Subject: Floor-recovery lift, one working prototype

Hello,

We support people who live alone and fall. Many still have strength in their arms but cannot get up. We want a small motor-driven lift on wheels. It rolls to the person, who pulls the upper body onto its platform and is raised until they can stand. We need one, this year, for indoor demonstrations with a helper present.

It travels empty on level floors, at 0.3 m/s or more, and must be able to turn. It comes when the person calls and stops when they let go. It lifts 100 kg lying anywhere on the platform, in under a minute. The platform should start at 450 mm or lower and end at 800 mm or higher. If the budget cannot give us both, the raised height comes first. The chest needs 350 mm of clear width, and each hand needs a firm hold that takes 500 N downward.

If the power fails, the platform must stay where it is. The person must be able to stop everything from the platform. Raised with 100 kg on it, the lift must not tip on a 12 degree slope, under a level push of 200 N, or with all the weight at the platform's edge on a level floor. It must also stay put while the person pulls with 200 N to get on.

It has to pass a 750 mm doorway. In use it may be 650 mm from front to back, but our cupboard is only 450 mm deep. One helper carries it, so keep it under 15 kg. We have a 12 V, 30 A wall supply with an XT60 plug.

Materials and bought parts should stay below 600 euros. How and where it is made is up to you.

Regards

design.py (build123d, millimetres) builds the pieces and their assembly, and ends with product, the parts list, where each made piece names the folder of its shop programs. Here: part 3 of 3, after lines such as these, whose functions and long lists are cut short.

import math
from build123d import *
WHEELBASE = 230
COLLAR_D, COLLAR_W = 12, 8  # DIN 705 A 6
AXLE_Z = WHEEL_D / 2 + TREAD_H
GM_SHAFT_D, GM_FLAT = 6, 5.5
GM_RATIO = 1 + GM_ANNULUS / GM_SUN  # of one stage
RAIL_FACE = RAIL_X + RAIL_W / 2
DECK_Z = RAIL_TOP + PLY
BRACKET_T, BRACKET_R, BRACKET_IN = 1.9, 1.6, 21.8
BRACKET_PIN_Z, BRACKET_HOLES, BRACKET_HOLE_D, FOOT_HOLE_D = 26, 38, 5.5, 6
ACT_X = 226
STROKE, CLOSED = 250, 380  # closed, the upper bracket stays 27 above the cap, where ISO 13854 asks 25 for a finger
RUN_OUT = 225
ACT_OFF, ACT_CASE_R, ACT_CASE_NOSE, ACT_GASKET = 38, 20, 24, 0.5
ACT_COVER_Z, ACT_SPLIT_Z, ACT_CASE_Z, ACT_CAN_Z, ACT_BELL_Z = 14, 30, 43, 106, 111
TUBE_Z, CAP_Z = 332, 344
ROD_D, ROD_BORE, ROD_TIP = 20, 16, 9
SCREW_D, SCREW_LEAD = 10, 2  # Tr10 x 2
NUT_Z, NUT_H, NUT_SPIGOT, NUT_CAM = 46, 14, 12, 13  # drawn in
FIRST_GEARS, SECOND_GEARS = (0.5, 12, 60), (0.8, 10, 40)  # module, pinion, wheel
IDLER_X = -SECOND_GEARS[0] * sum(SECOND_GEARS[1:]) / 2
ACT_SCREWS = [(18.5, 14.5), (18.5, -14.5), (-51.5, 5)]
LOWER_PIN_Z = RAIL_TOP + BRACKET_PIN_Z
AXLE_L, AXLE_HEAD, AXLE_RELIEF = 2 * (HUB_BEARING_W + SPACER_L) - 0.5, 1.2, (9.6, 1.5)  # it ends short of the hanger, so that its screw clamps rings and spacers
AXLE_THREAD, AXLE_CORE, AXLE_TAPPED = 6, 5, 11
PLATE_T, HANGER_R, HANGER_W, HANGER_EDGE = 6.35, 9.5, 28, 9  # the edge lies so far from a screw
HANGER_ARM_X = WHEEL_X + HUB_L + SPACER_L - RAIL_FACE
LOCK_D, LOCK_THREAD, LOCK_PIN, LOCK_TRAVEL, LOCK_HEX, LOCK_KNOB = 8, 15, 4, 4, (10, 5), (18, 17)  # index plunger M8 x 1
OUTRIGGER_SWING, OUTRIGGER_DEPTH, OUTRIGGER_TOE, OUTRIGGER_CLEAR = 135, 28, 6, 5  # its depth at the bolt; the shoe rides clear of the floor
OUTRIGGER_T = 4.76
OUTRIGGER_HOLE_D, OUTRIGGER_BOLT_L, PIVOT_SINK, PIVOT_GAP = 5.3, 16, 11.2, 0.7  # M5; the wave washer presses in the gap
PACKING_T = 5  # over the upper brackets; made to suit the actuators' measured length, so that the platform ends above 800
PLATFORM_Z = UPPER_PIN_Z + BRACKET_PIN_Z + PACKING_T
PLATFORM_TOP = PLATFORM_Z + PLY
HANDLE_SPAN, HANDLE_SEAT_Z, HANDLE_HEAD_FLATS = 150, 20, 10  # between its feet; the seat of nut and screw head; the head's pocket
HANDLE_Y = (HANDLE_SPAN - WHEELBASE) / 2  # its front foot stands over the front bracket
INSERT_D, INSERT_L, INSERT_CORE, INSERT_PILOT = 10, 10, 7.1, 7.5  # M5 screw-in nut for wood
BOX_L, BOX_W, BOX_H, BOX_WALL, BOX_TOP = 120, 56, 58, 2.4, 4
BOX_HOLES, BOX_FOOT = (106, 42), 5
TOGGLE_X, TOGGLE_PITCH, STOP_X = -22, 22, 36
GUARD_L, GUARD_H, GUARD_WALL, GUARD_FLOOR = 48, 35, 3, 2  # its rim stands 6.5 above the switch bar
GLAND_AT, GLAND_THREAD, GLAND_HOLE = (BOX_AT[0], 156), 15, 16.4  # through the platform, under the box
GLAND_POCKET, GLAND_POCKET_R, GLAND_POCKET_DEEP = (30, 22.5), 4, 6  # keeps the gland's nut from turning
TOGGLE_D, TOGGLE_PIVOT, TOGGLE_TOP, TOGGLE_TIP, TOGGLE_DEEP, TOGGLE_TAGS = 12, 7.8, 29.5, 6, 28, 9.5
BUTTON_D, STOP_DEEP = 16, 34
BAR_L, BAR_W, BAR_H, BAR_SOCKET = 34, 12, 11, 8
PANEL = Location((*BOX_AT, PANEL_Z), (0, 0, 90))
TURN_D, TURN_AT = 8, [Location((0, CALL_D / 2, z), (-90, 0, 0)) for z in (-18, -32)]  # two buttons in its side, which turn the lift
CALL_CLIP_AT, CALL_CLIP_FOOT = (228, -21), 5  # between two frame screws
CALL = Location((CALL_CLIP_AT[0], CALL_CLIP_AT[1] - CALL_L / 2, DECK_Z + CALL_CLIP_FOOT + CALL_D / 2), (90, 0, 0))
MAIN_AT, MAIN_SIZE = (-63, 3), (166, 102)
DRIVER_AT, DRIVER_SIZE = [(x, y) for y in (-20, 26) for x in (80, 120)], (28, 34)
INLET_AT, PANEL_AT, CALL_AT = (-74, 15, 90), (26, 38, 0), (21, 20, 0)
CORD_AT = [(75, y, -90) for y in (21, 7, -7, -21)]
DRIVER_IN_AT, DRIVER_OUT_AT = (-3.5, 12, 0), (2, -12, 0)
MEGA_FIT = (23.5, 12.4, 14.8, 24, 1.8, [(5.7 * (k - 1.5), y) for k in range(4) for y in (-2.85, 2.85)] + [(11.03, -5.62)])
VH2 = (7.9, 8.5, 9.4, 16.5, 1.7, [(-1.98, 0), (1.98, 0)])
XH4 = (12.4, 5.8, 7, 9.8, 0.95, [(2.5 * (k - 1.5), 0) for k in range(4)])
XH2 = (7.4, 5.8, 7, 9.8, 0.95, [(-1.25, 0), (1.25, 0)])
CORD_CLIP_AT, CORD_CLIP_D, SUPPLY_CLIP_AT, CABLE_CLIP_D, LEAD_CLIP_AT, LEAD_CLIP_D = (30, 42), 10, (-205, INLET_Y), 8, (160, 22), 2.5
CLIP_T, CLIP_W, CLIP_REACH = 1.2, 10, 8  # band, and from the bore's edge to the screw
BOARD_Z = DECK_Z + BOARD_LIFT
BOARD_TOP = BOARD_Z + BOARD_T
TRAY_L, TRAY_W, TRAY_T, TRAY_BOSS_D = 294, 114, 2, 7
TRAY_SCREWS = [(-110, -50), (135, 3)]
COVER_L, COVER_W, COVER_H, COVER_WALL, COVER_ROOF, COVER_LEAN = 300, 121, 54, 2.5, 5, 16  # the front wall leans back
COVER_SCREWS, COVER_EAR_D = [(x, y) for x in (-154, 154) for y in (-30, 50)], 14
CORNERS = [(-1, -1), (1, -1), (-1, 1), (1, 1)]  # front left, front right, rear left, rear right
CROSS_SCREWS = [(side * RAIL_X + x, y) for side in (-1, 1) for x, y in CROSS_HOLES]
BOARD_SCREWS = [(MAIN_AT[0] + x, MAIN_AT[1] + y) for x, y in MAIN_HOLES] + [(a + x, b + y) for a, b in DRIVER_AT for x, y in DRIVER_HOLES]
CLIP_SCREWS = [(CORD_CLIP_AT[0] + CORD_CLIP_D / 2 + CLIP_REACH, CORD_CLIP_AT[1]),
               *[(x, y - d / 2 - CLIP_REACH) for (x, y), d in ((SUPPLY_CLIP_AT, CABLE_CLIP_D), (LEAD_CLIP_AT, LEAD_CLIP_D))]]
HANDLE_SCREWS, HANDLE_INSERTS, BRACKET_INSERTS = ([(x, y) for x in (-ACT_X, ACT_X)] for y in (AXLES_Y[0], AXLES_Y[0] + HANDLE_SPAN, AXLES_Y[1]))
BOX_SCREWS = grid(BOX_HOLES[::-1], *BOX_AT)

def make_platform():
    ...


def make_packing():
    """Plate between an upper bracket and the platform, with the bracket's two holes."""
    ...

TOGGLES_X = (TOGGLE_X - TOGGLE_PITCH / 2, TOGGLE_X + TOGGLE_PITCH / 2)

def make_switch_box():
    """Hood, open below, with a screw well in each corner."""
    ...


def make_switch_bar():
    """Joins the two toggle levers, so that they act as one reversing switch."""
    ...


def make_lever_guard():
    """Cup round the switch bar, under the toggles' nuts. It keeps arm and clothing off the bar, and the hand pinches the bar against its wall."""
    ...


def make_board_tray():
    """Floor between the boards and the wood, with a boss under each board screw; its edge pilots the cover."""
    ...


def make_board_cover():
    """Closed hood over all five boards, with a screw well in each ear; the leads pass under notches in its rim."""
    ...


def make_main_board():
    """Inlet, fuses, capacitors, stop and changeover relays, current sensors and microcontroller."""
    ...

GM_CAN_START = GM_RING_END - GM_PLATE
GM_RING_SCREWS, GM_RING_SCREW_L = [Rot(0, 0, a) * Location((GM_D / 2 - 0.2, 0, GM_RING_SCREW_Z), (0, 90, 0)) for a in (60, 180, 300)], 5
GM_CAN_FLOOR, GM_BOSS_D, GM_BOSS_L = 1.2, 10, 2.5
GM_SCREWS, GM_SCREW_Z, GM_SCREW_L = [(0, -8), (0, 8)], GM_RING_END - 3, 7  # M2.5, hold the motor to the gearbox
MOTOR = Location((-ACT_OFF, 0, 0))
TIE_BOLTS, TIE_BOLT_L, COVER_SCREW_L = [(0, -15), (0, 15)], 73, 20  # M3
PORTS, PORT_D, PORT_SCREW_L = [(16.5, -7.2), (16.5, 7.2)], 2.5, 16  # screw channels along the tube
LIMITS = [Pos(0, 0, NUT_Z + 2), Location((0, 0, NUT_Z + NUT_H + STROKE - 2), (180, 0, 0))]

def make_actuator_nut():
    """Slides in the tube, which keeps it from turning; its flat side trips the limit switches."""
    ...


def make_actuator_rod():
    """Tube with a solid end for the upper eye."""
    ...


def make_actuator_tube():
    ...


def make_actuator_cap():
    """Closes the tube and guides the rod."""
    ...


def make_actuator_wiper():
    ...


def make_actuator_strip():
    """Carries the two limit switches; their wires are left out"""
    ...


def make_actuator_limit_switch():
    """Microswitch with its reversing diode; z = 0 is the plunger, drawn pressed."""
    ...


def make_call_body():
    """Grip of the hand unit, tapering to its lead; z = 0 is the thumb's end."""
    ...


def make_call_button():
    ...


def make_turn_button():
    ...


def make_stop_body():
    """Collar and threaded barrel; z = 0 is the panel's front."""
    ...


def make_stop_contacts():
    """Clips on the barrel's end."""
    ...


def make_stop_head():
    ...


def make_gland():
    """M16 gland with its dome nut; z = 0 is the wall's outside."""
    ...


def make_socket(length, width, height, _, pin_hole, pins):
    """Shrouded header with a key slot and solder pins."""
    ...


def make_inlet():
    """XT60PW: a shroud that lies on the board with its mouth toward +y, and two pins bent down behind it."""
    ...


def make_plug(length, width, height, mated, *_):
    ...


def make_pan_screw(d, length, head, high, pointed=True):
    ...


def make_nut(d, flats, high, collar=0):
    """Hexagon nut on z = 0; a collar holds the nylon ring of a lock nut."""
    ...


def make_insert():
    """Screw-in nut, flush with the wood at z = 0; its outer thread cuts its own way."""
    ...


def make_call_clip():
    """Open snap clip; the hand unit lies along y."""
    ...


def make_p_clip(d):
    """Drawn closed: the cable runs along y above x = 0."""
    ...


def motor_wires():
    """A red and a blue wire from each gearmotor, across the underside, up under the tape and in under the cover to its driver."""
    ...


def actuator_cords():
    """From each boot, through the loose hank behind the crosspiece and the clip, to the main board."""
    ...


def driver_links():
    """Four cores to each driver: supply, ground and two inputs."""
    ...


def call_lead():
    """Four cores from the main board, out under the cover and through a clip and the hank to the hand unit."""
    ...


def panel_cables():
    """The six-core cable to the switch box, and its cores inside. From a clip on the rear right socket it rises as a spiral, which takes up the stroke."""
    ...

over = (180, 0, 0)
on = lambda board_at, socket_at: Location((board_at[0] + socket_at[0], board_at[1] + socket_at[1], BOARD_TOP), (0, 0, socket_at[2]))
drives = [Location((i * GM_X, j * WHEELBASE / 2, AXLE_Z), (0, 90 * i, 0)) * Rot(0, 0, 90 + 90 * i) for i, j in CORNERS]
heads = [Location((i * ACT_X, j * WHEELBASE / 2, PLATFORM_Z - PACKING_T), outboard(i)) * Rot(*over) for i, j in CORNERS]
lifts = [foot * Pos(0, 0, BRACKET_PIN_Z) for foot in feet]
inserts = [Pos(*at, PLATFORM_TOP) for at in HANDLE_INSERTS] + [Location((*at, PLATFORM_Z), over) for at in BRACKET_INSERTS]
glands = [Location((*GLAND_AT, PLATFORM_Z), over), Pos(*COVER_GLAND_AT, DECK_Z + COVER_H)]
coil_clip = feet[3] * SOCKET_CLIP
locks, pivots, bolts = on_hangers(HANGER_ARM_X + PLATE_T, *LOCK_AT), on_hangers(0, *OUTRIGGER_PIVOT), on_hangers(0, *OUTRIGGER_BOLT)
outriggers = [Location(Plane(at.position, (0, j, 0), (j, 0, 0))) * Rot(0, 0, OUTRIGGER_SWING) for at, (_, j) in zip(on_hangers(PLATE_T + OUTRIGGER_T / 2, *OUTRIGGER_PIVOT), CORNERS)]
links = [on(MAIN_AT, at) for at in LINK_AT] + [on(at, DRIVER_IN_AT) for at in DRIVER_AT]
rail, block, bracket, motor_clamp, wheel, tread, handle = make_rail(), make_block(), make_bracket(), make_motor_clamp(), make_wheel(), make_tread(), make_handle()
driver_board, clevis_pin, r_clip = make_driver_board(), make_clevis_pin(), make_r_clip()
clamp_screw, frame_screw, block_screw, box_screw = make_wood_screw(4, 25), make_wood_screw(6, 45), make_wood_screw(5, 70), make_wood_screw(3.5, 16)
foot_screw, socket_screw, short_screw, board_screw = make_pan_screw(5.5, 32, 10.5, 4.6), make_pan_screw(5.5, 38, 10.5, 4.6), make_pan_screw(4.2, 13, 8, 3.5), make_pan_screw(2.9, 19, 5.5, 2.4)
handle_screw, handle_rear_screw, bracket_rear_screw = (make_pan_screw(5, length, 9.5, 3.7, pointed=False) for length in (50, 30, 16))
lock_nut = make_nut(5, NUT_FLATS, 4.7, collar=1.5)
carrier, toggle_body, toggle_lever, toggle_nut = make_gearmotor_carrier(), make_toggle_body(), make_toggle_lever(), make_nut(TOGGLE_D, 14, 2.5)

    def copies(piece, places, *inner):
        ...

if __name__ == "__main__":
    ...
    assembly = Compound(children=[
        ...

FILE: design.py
        *copies(make_actuator_nut(), lifts, Pos(0, 0, RUN_OUT)),  # Actuator nut
        *copies(make_actuator_rod(), lifts, Pos(0, 0, RUN_OUT)),  # Actuator rod
        *copies(make_actuator_tube(), lifts),  # Actuator tube
        *copies(make_actuator_cap(), lifts),  # Actuator cap
        *copies(make_actuator_wiper(), lifts),  # Actuator wiper
        *copies(make_actuator_strip(), lifts),  # Actuator switch strip
        *copies(make_actuator_limit_switch(), lifts, *LIMITS),  # Actuator limit switch
        Location((0, 0, PLATFORM_Z)) * make_platform(),  # Platform-1
        *copies(make_packing(), heads, Pos(0, 0, -PACKING_T)),  # Packing
        *copies(make_pan_screw(4.2, 19, 8, 3.5), heads, Pos(-BRACKET_HOLES, 0, BRACKET_T)),  # Bracket screw
        *copies(make_insert(), inserts),  # Platform insert
        *copies(handle_screw, heads[:2], Pos(0, 0, BRACKET_T)),  # Handle screw
        *copies(bracket_rear_screw, heads[2:], Pos(0, 0, BRACKET_T)),  # Bracket rear screw
        *[Location((i * ACT_X, HANDLE_Y, PLATFORM_TOP)) * handle for i in (-1, 1)],  # Handle
        *[Location((x, y, PLATFORM_TOP + HANDLE_SEAT_Z), (0, 0, 30)) * lock_nut for x, y in HANDLE_SCREWS],  # Handle nut
        *[Location((x, y, PLATFORM_TOP + HANDLE_SEAT_Z)) * handle_rear_screw for x, y in HANDLE_INSERTS],  # Handle rear screw
        PANEL * Pos(0, 0, -BOX_H) * make_switch_box(),  # Switch box-1
        *[Location((x, y, PLATFORM_TOP + BOX_FOOT)) * box_screw for x, y in BOX_SCREWS],  # Box screw
        *[PANEL * Pos(x, 0, -BOX_TOP) * toggle_body for x in TOGGLES_X],  # Lift switch
        *[PANEL * Pos(x, 0, -BOX_TOP) * toggle_lever for x in TOGGLES_X],  # Lift switch lever
        PANEL * Pos(TOGGLE_X, 0) * make_lever_guard(),  # Lever guard-1
        *[PANEL * Pos(x, 0, GUARD_FLOOR) * toggle_nut for x in TOGGLES_X],  # Lift switch nut
        PANEL * Pos(TOGGLE_X, 0, TOGGLE_TOP - BOX_TOP - BAR_SOCKET) * make_switch_bar(),  # Switch bar-1
        PANEL * Pos(STOP_X, 0) * make_stop_body(),  # Emergency stop switch-1
        PANEL * Location((STOP_X, 0, -BOX_TOP), over) * make_nut(BUTTON_D, 19, 4),  # Emergency stop nut-1
        PANEL * Pos(STOP_X, 0) * make_stop_contacts(),  # Emergency stop contacts-1
        PANEL * Pos(STOP_X, 0) * make_stop_head(),  # Emergency stop button-1
        CALL * make_call_body(),  # Call switch-1
        CALL * make_call_button(),  # Call button-1
        *copies(make_turn_button(), [CALL], *TURN_AT),  # Turn button
        Location((*CALL_CLIP_AT, DECK_Z)) * make_call_clip(),  # Call clip-1
        Location((*CALL_CLIP_AT, DECK_Z + CALL_CLIP_FOOT)) * box_screw,  # Call clip screw-1
        *copies(make_gland(), glands),  # Cable gland
        *copies(make_nut(BUTTON_D, 22, 5), [Pos(*GLAND_AT, PLATFORM_TOP - GLAND_POCKET_DEEP), glands[1] * Location((0, 0, -COVER_ROOF), over)]),  # Gland nut
        Location((0, 0, DECK_Z)) * make_board_tray(),  # Board tray-1
        *[Location((*at, DECK_Z + TRAY_T)) * short_screw for at in TRAY_SCREWS],  # Tray screw
        Location((0, 0, DECK_Z)) * make_board_cover(),  # Board cover-1
        *[Location((*at, DECK_Z + BOX_FOOT)) * box_screw for at in COVER_SCREWS],  # Cover screw
        Location((*MAIN_AT, BOARD_Z)) * make_main_board(),  # Main board-1
        *[Location((*at, BOARD_Z)) * driver_board for at in DRIVER_AT],  # Driver board
        *[Location((*at, BOARD_TOP)) * board_screw for at in BOARD_SCREWS],  # Board screw
        on(MAIN_AT, INLET_AT) * make_inlet(),  # Supply inlet-1
        on(MAIN_AT, CALL_AT) * make_socket(*XH4),  # Call socket-1
        on(MAIN_AT, CALL_AT) * make_plug(*XH4),  # Call plug-1
        on(MAIN_AT, PANEL_AT) * make_socket(*MEGA_FIT),  # Panel socket-1
        on(MAIN_AT, PANEL_AT) * make_plug(*MEGA_FIT),  # Panel plug-1
        *copies(make_socket(*VH2), [on(MAIN_AT, at) for at in CORD_AT]),  # Cord socket
        *copies(make_plug(*VH2), [on(MAIN_AT, at) for at in CORD_AT]),  # Cord plug
        *copies(make_socket(*XH4), links),  # Link socket
        *copies(make_plug(*XH4), links),  # Link plug
        *copies(make_socket(*XH2), [on(at, DRIVER_OUT_AT) for at in DRIVER_AT]),  # Wheel socket
        *copies(make_plug(*XH2), [on(at, DRIVER_OUT_AT) for at in DRIVER_AT]),  # Wheel plug
        Location((*CORD_CLIP_AT, DECK_Z)) * make_p_clip(CORD_CLIP_D),  # Cord clip-1
        *copies(make_p_clip(CABLE_CLIP_D), [Location((*SUPPLY_CLIP_AT, DECK_Z), (0, 0, -90)), coil_clip]),  # Cable clip
        Location((*LEAD_CLIP_AT, DECK_Z), (0, 0, -90)) * make_p_clip(LEAD_CLIP_D),  # Lead clip-1
        *copies(short_screw, [*[Pos(*at, DECK_Z) for at in CLIP_SCREWS], coil_clip * Pos(CABLE_CLIP_D / 2 + CLIP_REACH, 0)], Pos(0, 0, 2 * CLIP_T)),  # Clip screw
    ])

    GEARMOTOR = "planetary gearbox motor 28 mm, 51:1, 12 V 0.41 A, 78 rpm, 0.27 N m"
    ACTUATOR = "electric linear actuator with spur gearbox and lead screw, 12 V 3 A, 1500 N, 6 mm/s, stroke 250"
    TOGGLE = "toggle switch M12, (on)-off-(on), SPDT, 20 A 12 V DC"
    PENDANT = "nurse-call hand unit, three momentary button switches, 1 NO each, 1 A, with 3 m four-core lead"
    STOP = "latching emergency stop switch M16, red mushroom 30 mm, 1 NC, 3 A"
    PLUNGER = "index plunger M8x1, pin 4, travel 4, with rest position"
    GLAND = "nylon cable gland M16 x 1.5, long thread 15 mm, for a 9 mm cable, with locknut"
    # Parts of the two bought drives: copies in one unit, material, finish, grams
    gearmotor_parts = {
        "Gearmotor flange": (1, "zinc", "steel", 36), "Gearmotor bush": (1, "sintered bronze", "bronze", 5),
        "Gearmotor ring gear": (1, "sintered steel", "blackened steel", 62), "Gearmotor shaft": (1, "steel C45", "steel", 17),
        "Gearmotor first carrier": (1, "sintered steel", "dark steel", 9), "Gearmotor second carrier": (1, "sintered steel", "dark steel", 9),
        "Gearmotor planet": (9, "sintered steel", "dark steel", 1.2), "Gearmotor ring screw": (3, "steel", "zinc steel", 0.15),
        "Gearmotor can": (1, "steel DC01", "zinc steel", 27), "Gearmotor magnet": (2, "ferrite", "dark grey", 10),
        "Gearmotor rotor": (1, "steel and copper", "steel", 32), "Gearmotor end cap": (1, "PA6", "black plastic", 3),
        "Gearmotor brush": (2, "brass and carbon", "tinned", 0.3), "Gearmotor rotor bush": (2, "sintered bronze", "bronze", 0.6),
        "Gearmotor screw": (2, "steel", "zinc steel", 0.4),
    }
    actuator_parts = {
        "Actuator gear cover": (1, "aluminium A380", "aluminium", 58), "Actuator gasket": (1, "rubber NBR", "#8c3a34 rubber", 0.4),
        "Actuator gear case": (1, "aluminium A380", "aluminium", 72), "Actuator cover screw": (3, "steel", "zinc steel", 1.5),
        "Actuator cord boot": (1, "TPE", "black rubber", 1), "Actuator motor gasket": (1, "rubber NBR", "#8c3a34 rubber", 0.2),
        "Actuator motor can": (1, "steel DC01", "#b9bcc2 paint", 84), "Actuator end shield": (1, "aluminium A380", "aluminium", 21),
        "Actuator magnet": (2, "ferrite", "dark grey", 29), "Actuator brush": (2, "carbon", "dark grey", 0.5),
        "Actuator rotor": (1, "steel and copper", "copper", 140), "Actuator idler gear": (1, "sintered steel", "dark steel", 22),
        "Actuator idler pin": (1, "steel C45", "steel", 1.3), "Actuator output gear": (1, "sintered steel", "dark steel", 42),
        "Actuator lead screw": (1, "steel C45", "steel", 163), "Actuator bearing inner ring": (1, "bearing steel 100Cr6", "steel", 4),
        "Actuator bearing outer ring": (1, "bearing steel 100Cr6", "steel", 8), "Actuator nut": (1, "acetal (POM)", "white plastic", 13),
        "Actuator rod": (1, "aluminium 6063-T6", "#cfd2d6 paint", 111), "Actuator tube": (1, "aluminium 6063-T6", "#cfd2d6 paint", 128),
        "Actuator cap": (1, "PA6-GF30", "black plastic", 15), "Actuator wiper": (1, "rubber NBR", "black rubber", 0.6),
        "Actuator switch strip": (1, "PVC", "white plastic", 4.2), "Actuator limit switch": (2, "PBT-GF30", "black plastic", 1),
        "Actuator rotor bush": (2, "sintered bronze", "bronze", 1.2), "Actuator idler bush": (1, "sintered bronze", "bronze", 0.7),
        "Actuator tie bolt": (2, "steel", "zinc steel", 4.4), "Actuator tube screw": (4, "steel", "zinc steel", 0.8), "Actuator gear pin": (1, "steel C45", "steel", 0.5),
    }
    made = lambda folder, material, finish: {"folder": folder, "material": material, "finish": finish}
    part = lambda unit, material, finish, grams, **more: {"bought": unit, "material": material, "finish": finish, "grams": grams, **more}
    thread = lambda male, d, pitch, z0, z1, places=((0, 0),): [{"male": male, "d": d, "pitch": pitch, "from": [x, y, z0], "to": [x, y, z1]} for x, y in places]
    unit_threads = {
        "Gearmotor screw": thread(True, 2.5, 0.45, 0, -GM_SCREW_L),
        "Gearmotor ring screw": thread(True, 2, 0.4, -1, -GM_RING_SCREW_L),
        "Gearmotor flange": [{"male": False, "d": 2, "pitch": 0.4, "from": list((at * Pos(0, 0, -2.3)).position), "to": list((at * Pos(0, 0, -GM_RING_SCREW_L - 1.5)).position)} for at in GM_RING_SCREWS],
        "Gearmotor can": thread(False, 2.5, 0.45, GM_CAN_START, GM_CAN_START - GM_CAN_FLOOR, GM_SCREWS),
        "Actuator cover screw": thread(True, 3, 0.5, 0, -COVER_SCREW_L),
        "Actuator tie bolt": thread(True, 3, 0.5, 12 - TIE_BOLT_L, -TIE_BOLT_L),
        "Actuator tube screw": thread(True, PORT_D, 0.45, 0, -PORT_SCREW_L),
        "Actuator gear case": thread(False, 3, 0.5, ACT_SPLIT_Z + ACT_GASKET, ACT_SPLIT_Z + 9, ACT_SCREWS) + thread(False, 3, 0.5, ACT_CASE_Z + 2, ACT_CASE_Z - 7, [(x - ACT_OFF, y) for x, y in TIE_BOLTS]),
        "Actuator tube": thread(False, PORT_D, 0.45, ACT_CASE_Z, ACT_CASE_Z + 12, PORTS) + thread(False, PORT_D, 0.45, TUBE_Z, TUBE_Z - 12, PORTS),
        "Actuator nut": thread(True, ROD_BORE, 1, NUT_Z + NUT_H, NUT_Z + NUT_H + NUT_SPIGOT),
        "Actuator rod": thread(False, ROD_BORE, 1, NUT_Z + NUT_H, NUT_Z + NUT_H + NUT_SPIGOT + 3),
    }
    # Inside the drives: a piece, what it is fast in, and how
    unit_joins = [
        ("Gearmotor bush", "Gearmotor flange", "press"), ("Gearmotor magnet", "Gearmotor can", "glue"),
        ("Gearmotor end cap", "Gearmotor can", "crimp"), ("Gearmotor brush", "Gearmotor end cap", "press"),
        ("Actuator magnet", "Actuator motor can", "glue"), ("Actuator idler bush", "Actuator idler gear", "press"), ("Actuator gear pin", "Actuator lead screw", "press"),
        ("Actuator bearing outer ring", "Actuator gear case", "press"), ("Actuator wiper", "Actuator cap", "press"), ("Actuator limit switch", "Actuator switch strip", "press"),
    ]
    bush_seats = {"Gearmotor rotor bush": ("Gearmotor can", "Gearmotor end cap"), "Actuator rotor bush": ("Actuator gear case", "Actuator end shield")}
    connectors = {"Panel": ("Molex Mega-Fit connector, 8 poles, 23 A", "black plastic", 7), "Cord": ("JST VH connector, 2 poles, 10 A", "white plastic", 0.8),
                  "Wheel": ("JST XH connector, 2 poles, 3 A", "white plastic", 0.2), **{use: ("JST XH connector, 4 poles, 3 A", "white plastic", 0.4) for use in ("Link", "Call")}}

    some = lambda piece, first, last=None: [f"{piece}-{n}" for n in range(first, (last or first) + 1)]
    counts = {piece: count for piece, (count, *_) in (gearmotor_parts | actuator_parts).items()}
    unit = lambda pieces, k: [name for piece in pieces for name in some(piece, counts[piece] * (k - 1) + 1, counts[piece] * k)]
    put = lambda names, way, travel: {"put": names, "from": way, "travel": travel}
    FOUR = range(1, 5)
    WHEELS = ["front left wheel", "front right wheel", "rear left wheel", "rear right wheel"]
    HANGERS = ["Wheel hanger-1", "Mirrored wheel hanger-1", "Mirrored wheel hanger-2", "Wheel hanger-2"]
    sockets = [("Supply inlet-1", "Main board-1"), ("Panel socket-1", "Main board-1"), ("Call socket-1", "Main board-1")]
    sockets += [(f"{piece}-{k}", "Main board-1") for piece in ("Cord socket", "Link socket") for k in FOUR]
    sockets += [(name, f"Driver board-{k}") for k in FOUR for name in (f"Link socket-{k + 4}", f"Wheel socket-{k}")]

    bodies = {
        "base": [],
        "platform": ["Platform-1", *some("Actuator rod", 1, 4), *some("Actuator nut", 1, 4), *some("Bracket", 5, 8), *some("Packing", 1, 4), *some("Clevis pin", 1, 4), *some("R-clip", 1, 4),
                     *some("Bracket screw", 1, 4), *some("Bracket rear screw", 1, 2), *some("Platform insert", 1, 4),
                     *some("Handle", 1, 2), *some("Handle screw", 1, 2), *some("Handle nut", 1, 2), *some("Handle rear screw", 1, 2),
                     "Switch box-1", *some("Box screw", 1, 4), *some("Lift switch", 1, 2), *some("Lift switch nut", 1, 2), "Lever guard-1",
                     "Emergency stop switch-1", "Emergency stop nut-1", "Emergency stop contacts-1", "Cable gland-1", "Gland nut-1"],
        "lift lever": [*some("Lift switch lever", 1, 2), "Switch bar-1"],
        "call button": ["Call button-1"],
        "turn button 1": ["Turn button-1"],
        "turn button 2": ["Turn button-2"],
        "stop button": ["Emergency stop button-1"],
    }
    joints = [
        {"name": "lift", "type": "slide", "on": "base", "moves": "platform", "at": [-ACT_X, -WHEELBASE / 2, LOWER_PIN_Z + TUBE_Z], "axis": [0, 0, 1], "range": [-RUN_OUT, STROKE - RUN_OUT],
         "holds_by": ["Actuator nut-1", "Actuator lead screw-1"]},  # all four screws lock themselves
        # The lever swings across the rails, the way in which the lift neither rolls nor tips under a finger
        {"name": "lift lever", "type": "hinge", "on": "platform", "moves": "lift lever", "at": list((PANEL * Pos(TOGGLE_X, 0, TOGGLE_PIVOT - BOX_TOP)).position), "axis": [0, 1, 0], "range": [-13, 13],
         "holds_by": ["Lift switch lever-1", "Lift switch-1"]},
        {"name": "call button", "type": "slide", "on": "base", "moves": "call button", "at": list(CALL.position), "axis": [0, 1, 0], "range": [0, 2.5],
         "holds_by": ["Call button-1", "Call switch-1"]},
        *[{"name": f"turn button {k}", "type": "slide", "on": "base", "moves": f"turn button {k}", "at": list((CALL * at).position), "axis": [0, 0, -1], "range": [0, 1.5],
           "holds_by": [f"Turn button-{k}", "Call switch-1"]} for k, at in enumerate(TURN_AT, 1)],
        # It latches when pushed and is released by a twist; only the push is a joint
        {"name": "stop button", "type": "slide", "on": "platform", "moves": "stop button", "at": list((PANEL * Pos(STOP_X, 0)).position), "axis": [0, 0, -1], "range": [0, 4],
         "holds_by": ["Emergency stop button-1", "Emergency stop switch-1"]},
    ]
    couples = []

    def spins(name, names, at, axis, drive=None, ratio=None, between=None):
        """A body that turns on the base, and the joint that it follows."""
        bodies[name] = names
        joints.append({"name": name, "type": "hinge", "on": "base", "moves": name, "at": list(at.position), "axis": axis})
        if drive:
            couples.append({"follows": name, "drive": drive, "ratio": ratio, "between": between, "unit": True})

    for k, name, drive, lift in zip(FOUR, WHEELS, drives, lifts):
        planets = [some("Gearmotor planet", 9 * k - 8 + 3 * n, 9 * k - 6 + 3 * n) for n in range(3)]
        second, first = f"Gearmotor second carrier-{k}", f"Gearmotor first carrier-{k}"
        spins(name, [f"Wheel-{k}", f"Tread-{k}", *some("Wheel bearing outer ring", 2 * k - 1, 2 * k), f"Wheel set screw-{k}", f"Drive collar-{k}", f"Gearmotor shaft-{k}", *planets[0]], drive, [1, 0, 0])
        spins(f"second carrier {k}", [second, *planets[1]], drive, [1, 0, 0], name, GM_RATIO, [second, planets[0][0]])
        spins(f"first carrier {k}", [first, *planets[2]], drive, [1, 0, 0], f"second carrier {k}", GM_RATIO, [first, planets[1][0]])
        spins(f"wheel rotor {k}", [f"Gearmotor rotor-{k}"], drive, [1, 0, 0], f"first carrier {k}", GM_RATIO, [f"Gearmotor rotor-{k}", planets[2][0]])
        spins(f"lead screw {k}", [f"Actuator lead screw-{k}", f"Actuator output gear-{k}", f"Actuator gear pin-{k}", f"Actuator bearing inner ring-{k}"], lift, [0, 0, 1],
              "lift", -360 / SCREW_LEAD, [f"Actuator lead screw-{k}", f"Actuator nut-{k}"])
        spins(f"idler {k}", [f"Actuator idler gear-{k}", f"Actuator idler bush-{k}"], lift * Pos(IDLER_X, 0), [0, 0, 1],
              f"lead screw {k}", -SECOND_GEARS[2] / SECOND_GEARS[1], [f"Actuator idler gear-{k}", f"Actuator output gear-{k}"])
        spins(f"lift rotor {k}", [f"Actuator rotor-{k}"], lift * MOTOR, [0, 0, 1],
              f"idler {k}", -FIRST_GEARS[2] / FIRST_GEARS[1], [f"Actuator rotor-{k}", f"Actuator idler gear-{k}"])

    # The outrigger's bolt, in degrees of its M5 thread: drawn clear of the outrigger, and tight on it
    BOLT_OUT, BOLT_TIGHT = (round(360 * travel / 0.8) for travel in (OUTRIGGER_BOLT_L + OUTRIGGER_T + 1, OUTRIGGER_T))
    for k, (i, j), lock, pivot, bolt in zip(FOUR, CORNERS, locks, pivots, bolts):
        bodies |= {f"wheel lock {k}": [f"Wheel lock pin-{k}"], f"outrigger {k}": [f"Outrigger-{k}", f"Outrigger shoe-{k}"], f"outrigger bolt {k}": [f"Outrigger bolt-{k}"]}
        joints += [
            # Drawn back in its rest position; a quarter turn of the knob lets the spring push the pin between the wheel's ribs
            {"name": f"wheel lock {k}", "type": "slide", "on": "base", "moves": f"wheel lock {k}", "at": list(lock.position), "axis": [-i, 0, 0], "range": [0, LOCK_TRAVEL],
             "holds_by": [f"Wheel lock pin-{k}", f"Wheel lock-{k}"]},
            {"name": f"outrigger bolt {k}", "type": "screw", "on": "base", "moves": f"outrigger bolt {k}", "at": list(bolt.position), "axis": [i, 0, 0], "pitch": 0.8, "range": [0, BOLT_OUT],
             "comes_out": True},
            # Friction holds it folded; down, its bolt goes through it and clamps it to the hanger
            {"name": f"outrigger {k}", "type": "hinge", "on": "base", "moves": f"outrigger {k}", "at": list(pivot.position), "axis": [-j, 0, 0], "range": [0, OUTRIGGER_SWING],
             "after": {f"outrigger bolt {k}": BOLT_OUT}, "holds_by": [f"Outrigger wave washer-{k}", f"Outrigger-{k}"]},
        ]

    above, below, front, rear = [0, 0, 1], [0, 0, -1], [0, -1, 0], [0, 1, 0]
    all_four = lambda joint, value: {f"{joint} {k}": value for k in FOUR}

    def corner_steps(k, i):
        """A hanger with its outrigger and lock, and then its wheel. The set screw is left loose until the gearmotor's shaft is in the collar."""
        out, inboard = [i, 0, 0], [-i, 0, 0]
        rings = lambda n: [f"Wheel bearing {ring} ring-{n}" for ring in ("inner", "outer")]
        return [
            {"group": f"hanger {k}", "steps": [
                {"put": [HANGERS[k - 1]]},
                put([f"Outrigger clinch nut-{k}"], inboard, 10),
                put([f"Outrigger pivot screw-{k}"], inboard, 25),
                put([f"Outrigger-{k}"], out, 20),
                put([f"Outrigger shoe-{k}"], list(Plane(outriggers[k - 1]).y_dir * -1), 10),
                put([f"Outrigger wave washer-{k}"], out, 15),
                put([f"Outrigger pivot nut-{k}"], out, 15),
                put([f"Outrigger bolt-{k}"], out, 20),
                put([f"Wheel lock-{k}", f"Wheel lock pin-{k}"], out, 20),
                put([f"Wheel lock nut-{k}"], inboard, 15)]},
            put([f"@hanger {k}"], out, 20),
            put(some("Hanger screw", 2 * k - 1, 2 * k), out, 50),
            {"group": f"axle {k}", "steps": [
                {"put": [f"Stub axle-{k}"]}, put(rings(2 * k - 1), out, 20), put([f"Axle spacer-{2 * k - 1}"], out, 20), put(rings(2 * k), out, 20), put([f"Axle spacer-{2 * k}"], out, 20)]},
            {"group": f"wheel {k}", "steps": [
                {"put": [f"Wheel-{k}"]},
                put([f"Drive collar-{k}"], out, 30),
                put([f"Wheel set screw-{k}"], above, 50),
                put([f"@axle {k}"], out, 20)]},
            {"put": [f"@wheel {k}"], "path": [[-5 * i, 0, 0], [0, 0, -110]]},
            put([f"Axle screw-{k}"], out, 20),
        ]

    product = {
        "name": "RiseAssist floor-recovery lift",
        "yearly": 1,
        "pieces": {
            "Rail": made("rail", "spruce", "spruce"),
            "Crosspiece": made("crosspiece", "plywood", "plywood"),
            "Platform": made("platform", "plywood", "oak"),
            "Block": made("block", "MDF", "white paint"),
            "Leg socket": made("leg_socket", "PETG", "#979caa plastic"),
            "Bracket": made("bracket", "mild steel S235", "zinc steel"),
            "Packing": made("packing", "PETG", "#979caa plastic"),
            "Motor clamp": made("motor_clamp", "PETG", "#0a56b4 plastic"),
            "Wheel": made("wheel", "PETG", "#979caa plastic"),

            "Stub axle": made("stub_axle", "free-cutting steel 11SMnPb30", "blackened steel") | {"threads": thread(False, AXLE_THREAD, 1, AXLE_L, AXLE_L - AXLE_TAPPED)},
            "Axle spacer": made("axle_spacer", "free-cutting steel 11SMnPb30", "blackened steel"),
            "Wheel hanger": made("wheel_hanger", "aluminium 5052-H32", "aluminium"),
            "Mirrored wheel hanger": made("mirrored_wheel_hanger", "aluminium 5052-H32", "aluminium"),
            "Outrigger": made("outrigger", "aluminium 5052-H32", "aluminium"),
            "Handle": made("handle", "PLA", "#0a56b4 plastic"),
            "Switch box": made("switch_box", "PLA", "#979caa plastic"),
            "Switch bar": made("switch_bar", "PLA", "#0a56b4 plastic"),
            "Lever guard": made("lever_guard", "PLA", "#979caa plastic"),
            "Board tray": made("board_tray", "PETG", "#979caa plastic"),
            "Board cover": made("board_cover", "PETG", "#979caa plastic"),
            "Main board": made("main_board", "FR4", "green"),
            "Driver board": made("driver_board", "FR4", "green"),
            "Frame screw": {"bought": "WOOD 6x45"},
            "Clamp screw": {"bought": "WOOD 4x25"},
            "Block screw": {"bought": "WOOD 5x70"},
            "Box screw": {"bought": "WOOD 3.5x16"},
            "Cover screw": {"bought": "WOOD 3.5x16"},
            "Call clip screw": {"bought": "WOOD 3.5x16"},
            "Foot screw": {"bought": "TAPPING 5.5x32"},
            "Socket screw": {"bought": "TAPPING 5.5x38"},
            "Bracket screw": {"bought": "TAPPING 4.2x19"},
            "Clip screw": {"bought": "TAPPING 4.2x13"},
            "Tray screw": {"bought": "TAPPING 4.2x13"},
            "Board screw": {"bought": "TAPPING 2.9x19"},
            "Handle screw": {"bought": "ISO7045 M5x50"},
            "Handle rear screw": {"bought": "ISO7045 M5x30"},
            "Bracket rear screw": {"bought": "ISO7045 M5x16"},
            "Handle nut": {"bought": "ISO7040 M5"},
            "Pinch screw": {"bought": "ISO4762 M5x25"},
            "Pinch nut": {"bought": "ISO7040 M5"},
            "Wheel set screw": {"bought": "ISO4026 M4x20"},  # set with thread locker
            "Drive collar": part("shaft collar DIN 705 A, 6 x 12 x 8, tapped M4", "free-cutting steel", "zinc steel", 5,
                                 threads=[{"male": False, "d": 4, "pitch": 0.7, "from": [COLLAR_D / 2, 0, 0], "to": [GM_FLAT - GM_SHAFT_D / 2, 0, 0]}]),
            **{f"Wheel bearing {ring} ring": {"bought": "BEARING 6800"} for ring in ("inner", "outer")},
            "Axle screw": {"bought": "ISO7380 M6x16"},  # set with thread locker
            "Hanger screw": {"bought": "WOOD 6x45"},
            "Wheel lock": part(PLUNGER, "zinc steel", "zinc steel", 6, threads=thread(True, LOCK_D, 1, -1, -LOCK_THREAD)),
            "Wheel lock pin": part(PLUNGER, "steel pin, blackened, with a pa6 knob", "black", 6),
            "Wheel lock nut": {"bought": "ISO4035 M8x1"},
            "Outrigger shoe": part("EPDM edge trim, U channel 9 x 7 for 5 mm plate, 15 long", "rubber EPDM", "black rubber", 0.7),
            "Outrigger pivot screw": {"bought": "ISO10642 M5x20"},
            "Outrigger wave washer": {"bought": "DIN137 M5"},
            "Outrigger pivot nut": {"bought": "ISO7040 M5"},
            "Outrigger bolt": {"bought": "ISO4762 M5x16"},
            "Outrigger clinch nut": {"bought": "CLINCH M5"},
            "Platform insert": part("screw-in insert nut M5 x 10 for plywood, without flange", "zinc alloy", "zinc", 1,
                                    threads=thread(False, 5, 0.8, -INSERT_L, -3.5) + thread(True, INSERT_D, -3, 0, -INSERT_L)),
            **{name: part("clevis pin ISO2341 B 6 x 30, 1.6 mm cross hole, zinc-plated", "free-cutting steel", "zinc steel", 7.8) for name in ("Clevis pin", "Foot clevis pin")},
            **{name: part("R-clip 1.6 mm, for 6 mm pin, DIN11024, zinc-plated", "spring steel", "zinc steel", 1.1, flexible=True) for name in ("R-clip", "Foot R-clip")},
            "Cord clip": part("nylon P-clip 10 mm, 10 wide, M4, black", "PA6", "black plastic", 0.85, flexible=True),
            "Cable clip": part("nylon P-clip 8 mm, 10 wide, M4, black", "PA6", "black plastic", 0.75, flexible=True),
            "Lead clip": part("nylon P-clip 2.5 mm, 10 wide, M4, black", "PA6", "black plastic", 0.5, flexible=True),
            "Call clip": part("nylon snap clip for 20 mm tube, 16 wide, black", "PA6", "black plastic", 2.4),
            "Cable gland": part(GLAND, "PA6", "black plastic", 6.4, threads=thread(True, BUTTON_D, 1.5, 0, -GLAND_THREAD)),
            "Gland nut": part(GLAND, "PA6", "black plastic", 1.3, threads=thread(False, BUTTON_D, 1.5, 0, 5)),
            "Tape": part("painter's masking tape, 30 mm", "paper", "#1e9bf0 paint", 0.3, flexible=True),
            "Tread": part("hot-melt glue (EVA resin), laid as a bead", "EVA resin", "#b4b9c4 plastic", 1.3),
            "Lift switch": part(TOGGLE, "bakelite and brass", "black plastic", 20, threads=thread(True, TOGGLE_D, 1, 0.5, 12)),
            "Lift switch lever": part(TOGGLE, "brass", "chrome", 5.5),
            "Lift switch nut": part(TOGGLE, "brass", "nickel", 1.2, threads=thread(False, TOGGLE_D, 1, 0, 2.5)),
            "Call switch": part(PENDANT, "ABS", "white plastic", 20),
            "Call button": part(PENDANT, "ABS", "red plastic", 1),
            "Turn button": part(PENDANT, "ABS", "grey plastic", 0.3),
            "Emergency stop switch": part(STOP, "PA6", "yellow plastic", 5, threads=thread(True, BUTTON_D, 1, -0.5, -9.5)),
            "Emergency stop button": part(STOP, "PA6", "red plastic", 6),
            "Emergency stop nut": part(STOP, "PA6", "grey plastic", 1.5, threads=thread(False, BUTTON_D, 1, 0, 4)),
            "Emergency stop contacts": part(STOP, "PA6", "grey plastic", 5),
            "Supply inlet": part("XT60PW power inlet socket, right-angle, 2 poles, 12 V 30 A", "brass and PA6", "yellow plastic", 4),
            **{f"{use} {half}": part(name, "brass and PA6", finish, grams) for use, (name, finish, grams) in connectors.items() for half in ("socket", "plug")},
            **{piece: part(GEARMOTOR, *sheet[1:], threads=unit_threads.get(piece, [])) for piece, sheet in gearmotor_parts.items()},
            **{piece: part(ACTUATOR, *sheet[1:], threads=unit_threads.get(piece, [])) for piece, sheet in actuator_parts.items()},
        },
        "bodies": bodies,
        "joins": [
            *[[f"Motor clamp-{k}", f"Gearmotor ring gear-{k}", "clamp"] for k in FOUR],
            *[[f"Leg socket-{k}", f"Actuator tube-{k}", "clamp"] for k in FOUR],
            *[[f"{clip}-{k}", f"{pin}-{k}", "snap"] for clip, pin in (("R-clip", "Clevis pin"), ("Foot R-clip", "Foot clevis pin")) for k in FOUR],
            ["Call switch-1", "Call clip-1", "snap"],
            *[[f"Tread-{k}", f"Wheel-{k}", "glue"] for k in FOUR],
            *[[ring, f"Wheel-{k}", "press"] for k in FOUR for ring in some("Wheel bearing outer ring", 2 * k - 1, 2 * k)],
            *[[f"Outrigger clinch nut-{k}", hanger, "press"] for k, hanger in zip(FOUR, HANGERS)],
            *[[f"Outrigger shoe-{k}", f"Outrigger-{k}", "glue"] for k in FOUR],
            *[[name, f"{seat}-{k}", how] for piece, seat, how in unit_joins for k in FOUR for name in unit([piece], k)],
            *[[f"{bush}-{2 * k - 1 + n}", f"{seat}-{k}", "press"] for bush, seats in bush_seats.items() for n, seat in enumerate(seats) for k in FOUR],
            *[["Switch bar-1", lever, "glue"] for lever in some("Lift switch lever", 1, 2)],
            *[[socket, laminate, "solder"] for socket, laminate in sockets],
            ["Tape-1", "Crosspiece-1", "glue"],
        ],
        "joints": joints,
        "couples": couples,
        "drives": [
            *[{"joint": name, "by": [f"Gearmotor can-{k}", f"Gearmotor rotor-{k}"], "rated": 0.27, "peak": 1.1, "speed": 470, "brake": False} for k, name in zip(FOUR, WHEELS)],
            {"joint": "lift", "by": ["Actuator tube-1", "Actuator rod-1"], "rated": 4 * 1500, "peak": 4 * 1500, "speed": 6, "brake": False},
        ],
        "rolls": {"along": [0, -1, 0], "wheels": [[name, f"Tread-{k}"] for k, name in zip(FOUR, WHEELS)]},
        "tools": [{"on": "Platform-1", "at": [0, 0, PLATFORM_TOP], "payload_kg": 100}],
        # The user's 100 kg is borne standing still, lying on the platform, with the outriggers down and the wheels locked; it drives empty.
        # 300 N sideways on the raised platform pulls a socket's screw with 0.5 kN, under half of what it holds in spruce.
        "carries": [{"on": ["Platform-1"], "newtons": 1000}],
        # Supply rails, all 12 V from a 30 A wall supply, which is left out; its lead passes the first cable clip to the XT60 inlet, which takes a battery too:
        #   +12V    inlet, 15 A fuse, 2 x 4700 uF
        #   LOGIC   +12V, 0.5 A fuse: microcontroller, whose 5 V feeds four current sensors, and both relay coils by way of the stop button
        #   DRIVE   +12V through the 30 A stop relay, which the stop button or the microcontroller drops
        #   LIFT    DRIVE through the changeover relay at rest: 12 A at full force, and 23 A for a tenth of a second at the start (0.33 ohm of motors, 0.2 of leads)
        #   WHEELS  DRIVE through the changeover relay while the call button is held, so never together with LIFT: 1.6 A, and 7.8 A at the drivers' limit
        # Wheel motors: driver 1 to 4, each behind a resettable 0.5 A fuse that a stall trips in seconds; a four-core link, then a red and a blue wire of 0.34 mm2.
        #   While WHEELS is dead, a relay on each driver shorts its motor, which brakes the rolling lift with about 18 N at 0.1 m/s.
        # Actuators: the two coupled toggles reverse LIFT, with a suppressor across their outputs and a catch diode from ground to the current sensors' side;
        #   six-core cable of 1.5 mm2, then four two-core cords of 0.75 mm2, 3 A each, each behind a resettable 4 A fuse and a current sensor (inputs A2 to A5).
        #   The microcontroller drops the stop relay if a leg draws over 3 A once started, or falls silent in mid-stroke while the others run.
        #   It drives the wheels only after the platform has been run down empty on to its lower limit switches (input A6: lever down, and no current),
        #   and locks them again ten seconds after the call button is let go, before the user gets on.
        # Limit switches: in series with each actuator's motor, inside its tube. There are no encoders or fans, and the wheel locks are set by hand.
        # Stop button: both relay coils and input A1, by the six-core cable. Call button: the changeover relay's coil and input A0, by its own lead.
        # Turn buttons: an input each, by the call button's lead; they act only while the call button is held.
        "cables": [*motor_wires(), *actuator_cords(), *driver_links(), call_lead(), *panel_cables()],
        "order": [
            {"put": ["Crosspiece-1"]},
            put(some("Rail", 1, 2), below, 20),
            put(some("Frame screw", 1, len(CROSS_SCREWS)), above, 50),
            *[step for k, (i, _) in zip(FOUR, CORNERS) for step in corner_steps(k, i)],
            *[{"put": unit(gearmotor_parts, k), "path": [[-15 * i, 0, 0], [0, 0, -30]]} for k, (i, _) in zip(FOUR, CORNERS)],
            put(some("Motor clamp", 1, 4), below, 40),
            put(some("Clamp screw", 1, 16), below, 30),
            {"put": some("Tread", 1, 4), "in_place": "poured"},
            put(some("Bracket", 1, 4), above, 20),
            put(some("Foot screw", 1, 4), above, 70),
            put(some("Block", 1, 4), above, 45),
            put(some("Block screw", 1, 4), above, 75),
            put(["Board tray-1"], above, 20),
            put(some("Tray screw", 1, 2), above, 20),
            {"group": "main board", "steps": [{"put": ["Main board-1"]}, put([s for s, b in sockets if b == "Main board-1"], above, 10)]},
            put(["@main board"], above, 30),
            *[step for k in FOUR for step in (
                {"group": f"driver {k}", "steps": [{"put": [f"Driver board-{k}"]}, put([s for s, b in sockets if b == f"Driver board-{k}"], above, 10)]},
                put([f"@driver {k}"], above, 30))],
            put(some("Board screw", 1, 14), above, 25),
            put(["Call clip-1"], above, 20),
            put(["Call clip screw-1"], above, 45),
            *[put(unit(actuator_parts, k), above, 40) for k in FOUR],
            put(some("Foot clevis pin", 1, 2), front, 80),
            put(some("Foot clevis pin", 3, 4), front, 35),
            *[put([f"Foot R-clip-{k}"], [i, 0, 0], 35) for k, (i, _) in zip(FOUR, CORNERS)],
            # The sockets slide down the tubes; their screws are tightened last, when the lowered platform has lined up the legs in the holes' play.
            put(some("Leg socket", 1, 4), above, CLOSED + RUN_OUT + 50),
            put(some("Socket screw", 1, 16), above, 180),
            *[put(some("Pinch nut", 2 * k - 1, 2 * k), [0, i, 0], 15) for k, (i, _) in zip(FOUR, CORNERS)],
            *[put(some("Pinch screw", 2 * k - 1, 2 * k), [0, -i, 0], 30) for k, (i, _) in zip(FOUR, CORNERS)],
            {"group": "switch box", "steps": [
                {"put": ["Switch box-1"]},
                *[put([f"Lift switch-{k}", f"Lift switch lever-{k}"], below, 95) for k in (1, 2)],
                put(["Lever guard-1"], above, 35),
                put(some("Lift switch nut", 1, 2), above, 40),
                put(["Switch bar-1"], above, 25),
                put(["Emergency stop switch-1", "Emergency stop button-1"], above, 40),
                put(["Emergency stop nut-1"], below, 60),
                put(["Emergency stop contacts-1"], below, 60)]},
            {"group": "platform", "steps": [
                {"put": ["Platform-1"]},
                put(some("Platform insert", 1, 2), above, 15),
                put(some("Platform insert", 3, 4), below, 15),
                put(some("Packing", 1, 4), below, 20),
                put(some("Bracket", 5, 8), below, 20),
                put(some("Bracket screw", 1, 4), below, 30),
                put(some("Bracket rear screw", 1, 2), below, 50),
                put(some("Handle", 1, 2), above, 20),
                put(some("Handle nut", 1, 2), above, 50),
                put(some("Handle screw", 1, 2), below, 80),
                put(some("Handle rear screw", 1, 2), above, 80),
                put(["Gland nut-1"], above, 15),
                put(["Cable gland-1"], below, 20),
                put(["@switch box"], above, 20),
                put(some("Box screw", 1, 4), above, 75)]},
            put(["@platform"], above, 40),
            put(some("Clevis pin", 1, 4), front, 35),
            *[put([f"R-clip-{k}"], [i, 0, 0], 20) for k, (i, _) in zip(FOUR, CORNERS)],
            put(["Panel plug-1", "Call plug-1", *some("Cord plug", 1, 4), *some("Link plug", 1, 8), *some("Wheel plug", 1, 4)], above, 20),
            put(["Cord clip-1", "Cable clip-1", "Lead clip-1"], above, 20),
            {"put": some("Clip screw", 1, 3), "path": [[0, 0, 150], [0, -250, 0]]},
            *[put([name], list(Plane(coil_clip).z_dir), 25) for name in ("Cable clip-2", "Clip screw-4")],
            # The cover, with its gland loose on the panel cable, slides down that cable once the plug is in.
            {"group": "cover", "steps": [{"put": ["Board cover-1"]}, put(["Cable gland-2"], above, 20), put(["Gland nut-2"], below, 55)]},
            {"put": ["@cover"], "path": [[0, 0, 150], [0, -250, 0]]},
            put(some("Cover screw", 1, 4), above, 70),
            put(["Call switch-1", "Call button-1", *some("Turn button", 1, 2)], above, 30),
            put(["Tape-1"], front, 10),
        ],
        "show": [
            {"move": all_four("outrigger bolt", BOLT_OUT), "seconds": 0.3},
            {"move": all_four("outrigger", OUTRIGGER_SWING), "seconds": 0.8},
            {"move": all_four("outrigger bolt", BOLT_TIGHT) | {"lift lever": -13}, "seconds": 0.3},
            {"move": {"lift": -RUN_OUT}, "seconds": 1.4},
            {"move": {"lift lever": 0, "call button": 2.5}, "seconds": 0.3},
            {"move": {"roll": round(1.25 * math.tau * AXLE_Z)}, "seconds": 1.8},
            {"move": all_four("wheel lock", LOCK_TRAVEL) | {"call button": 0}, "seconds": 0.3},
            {"move": {"lift lever": 13}, "seconds": 0.2},
            {"move": {"lift": STROKE - RUN_OUT}, "seconds": 2},
            {"move": {"lift lever": 0}, "seconds": 0.3},
        ],
        "spec": {"grams": 11000, "volts": 12, "size": [round(2 * (RAIL_FACE + HANGER_ARM_X + PLATE_T + LOCK_HEX[1] + LOCK_TRAVEL + LOCK_KNOB[1])), None, None],
                 "loads": [*[{"on": name, "newtons": 500, "way": below} for name in some("Handle", 1, 2)], {"on": "Board cover-1", "newtons": 300, "way": below}]},
    }
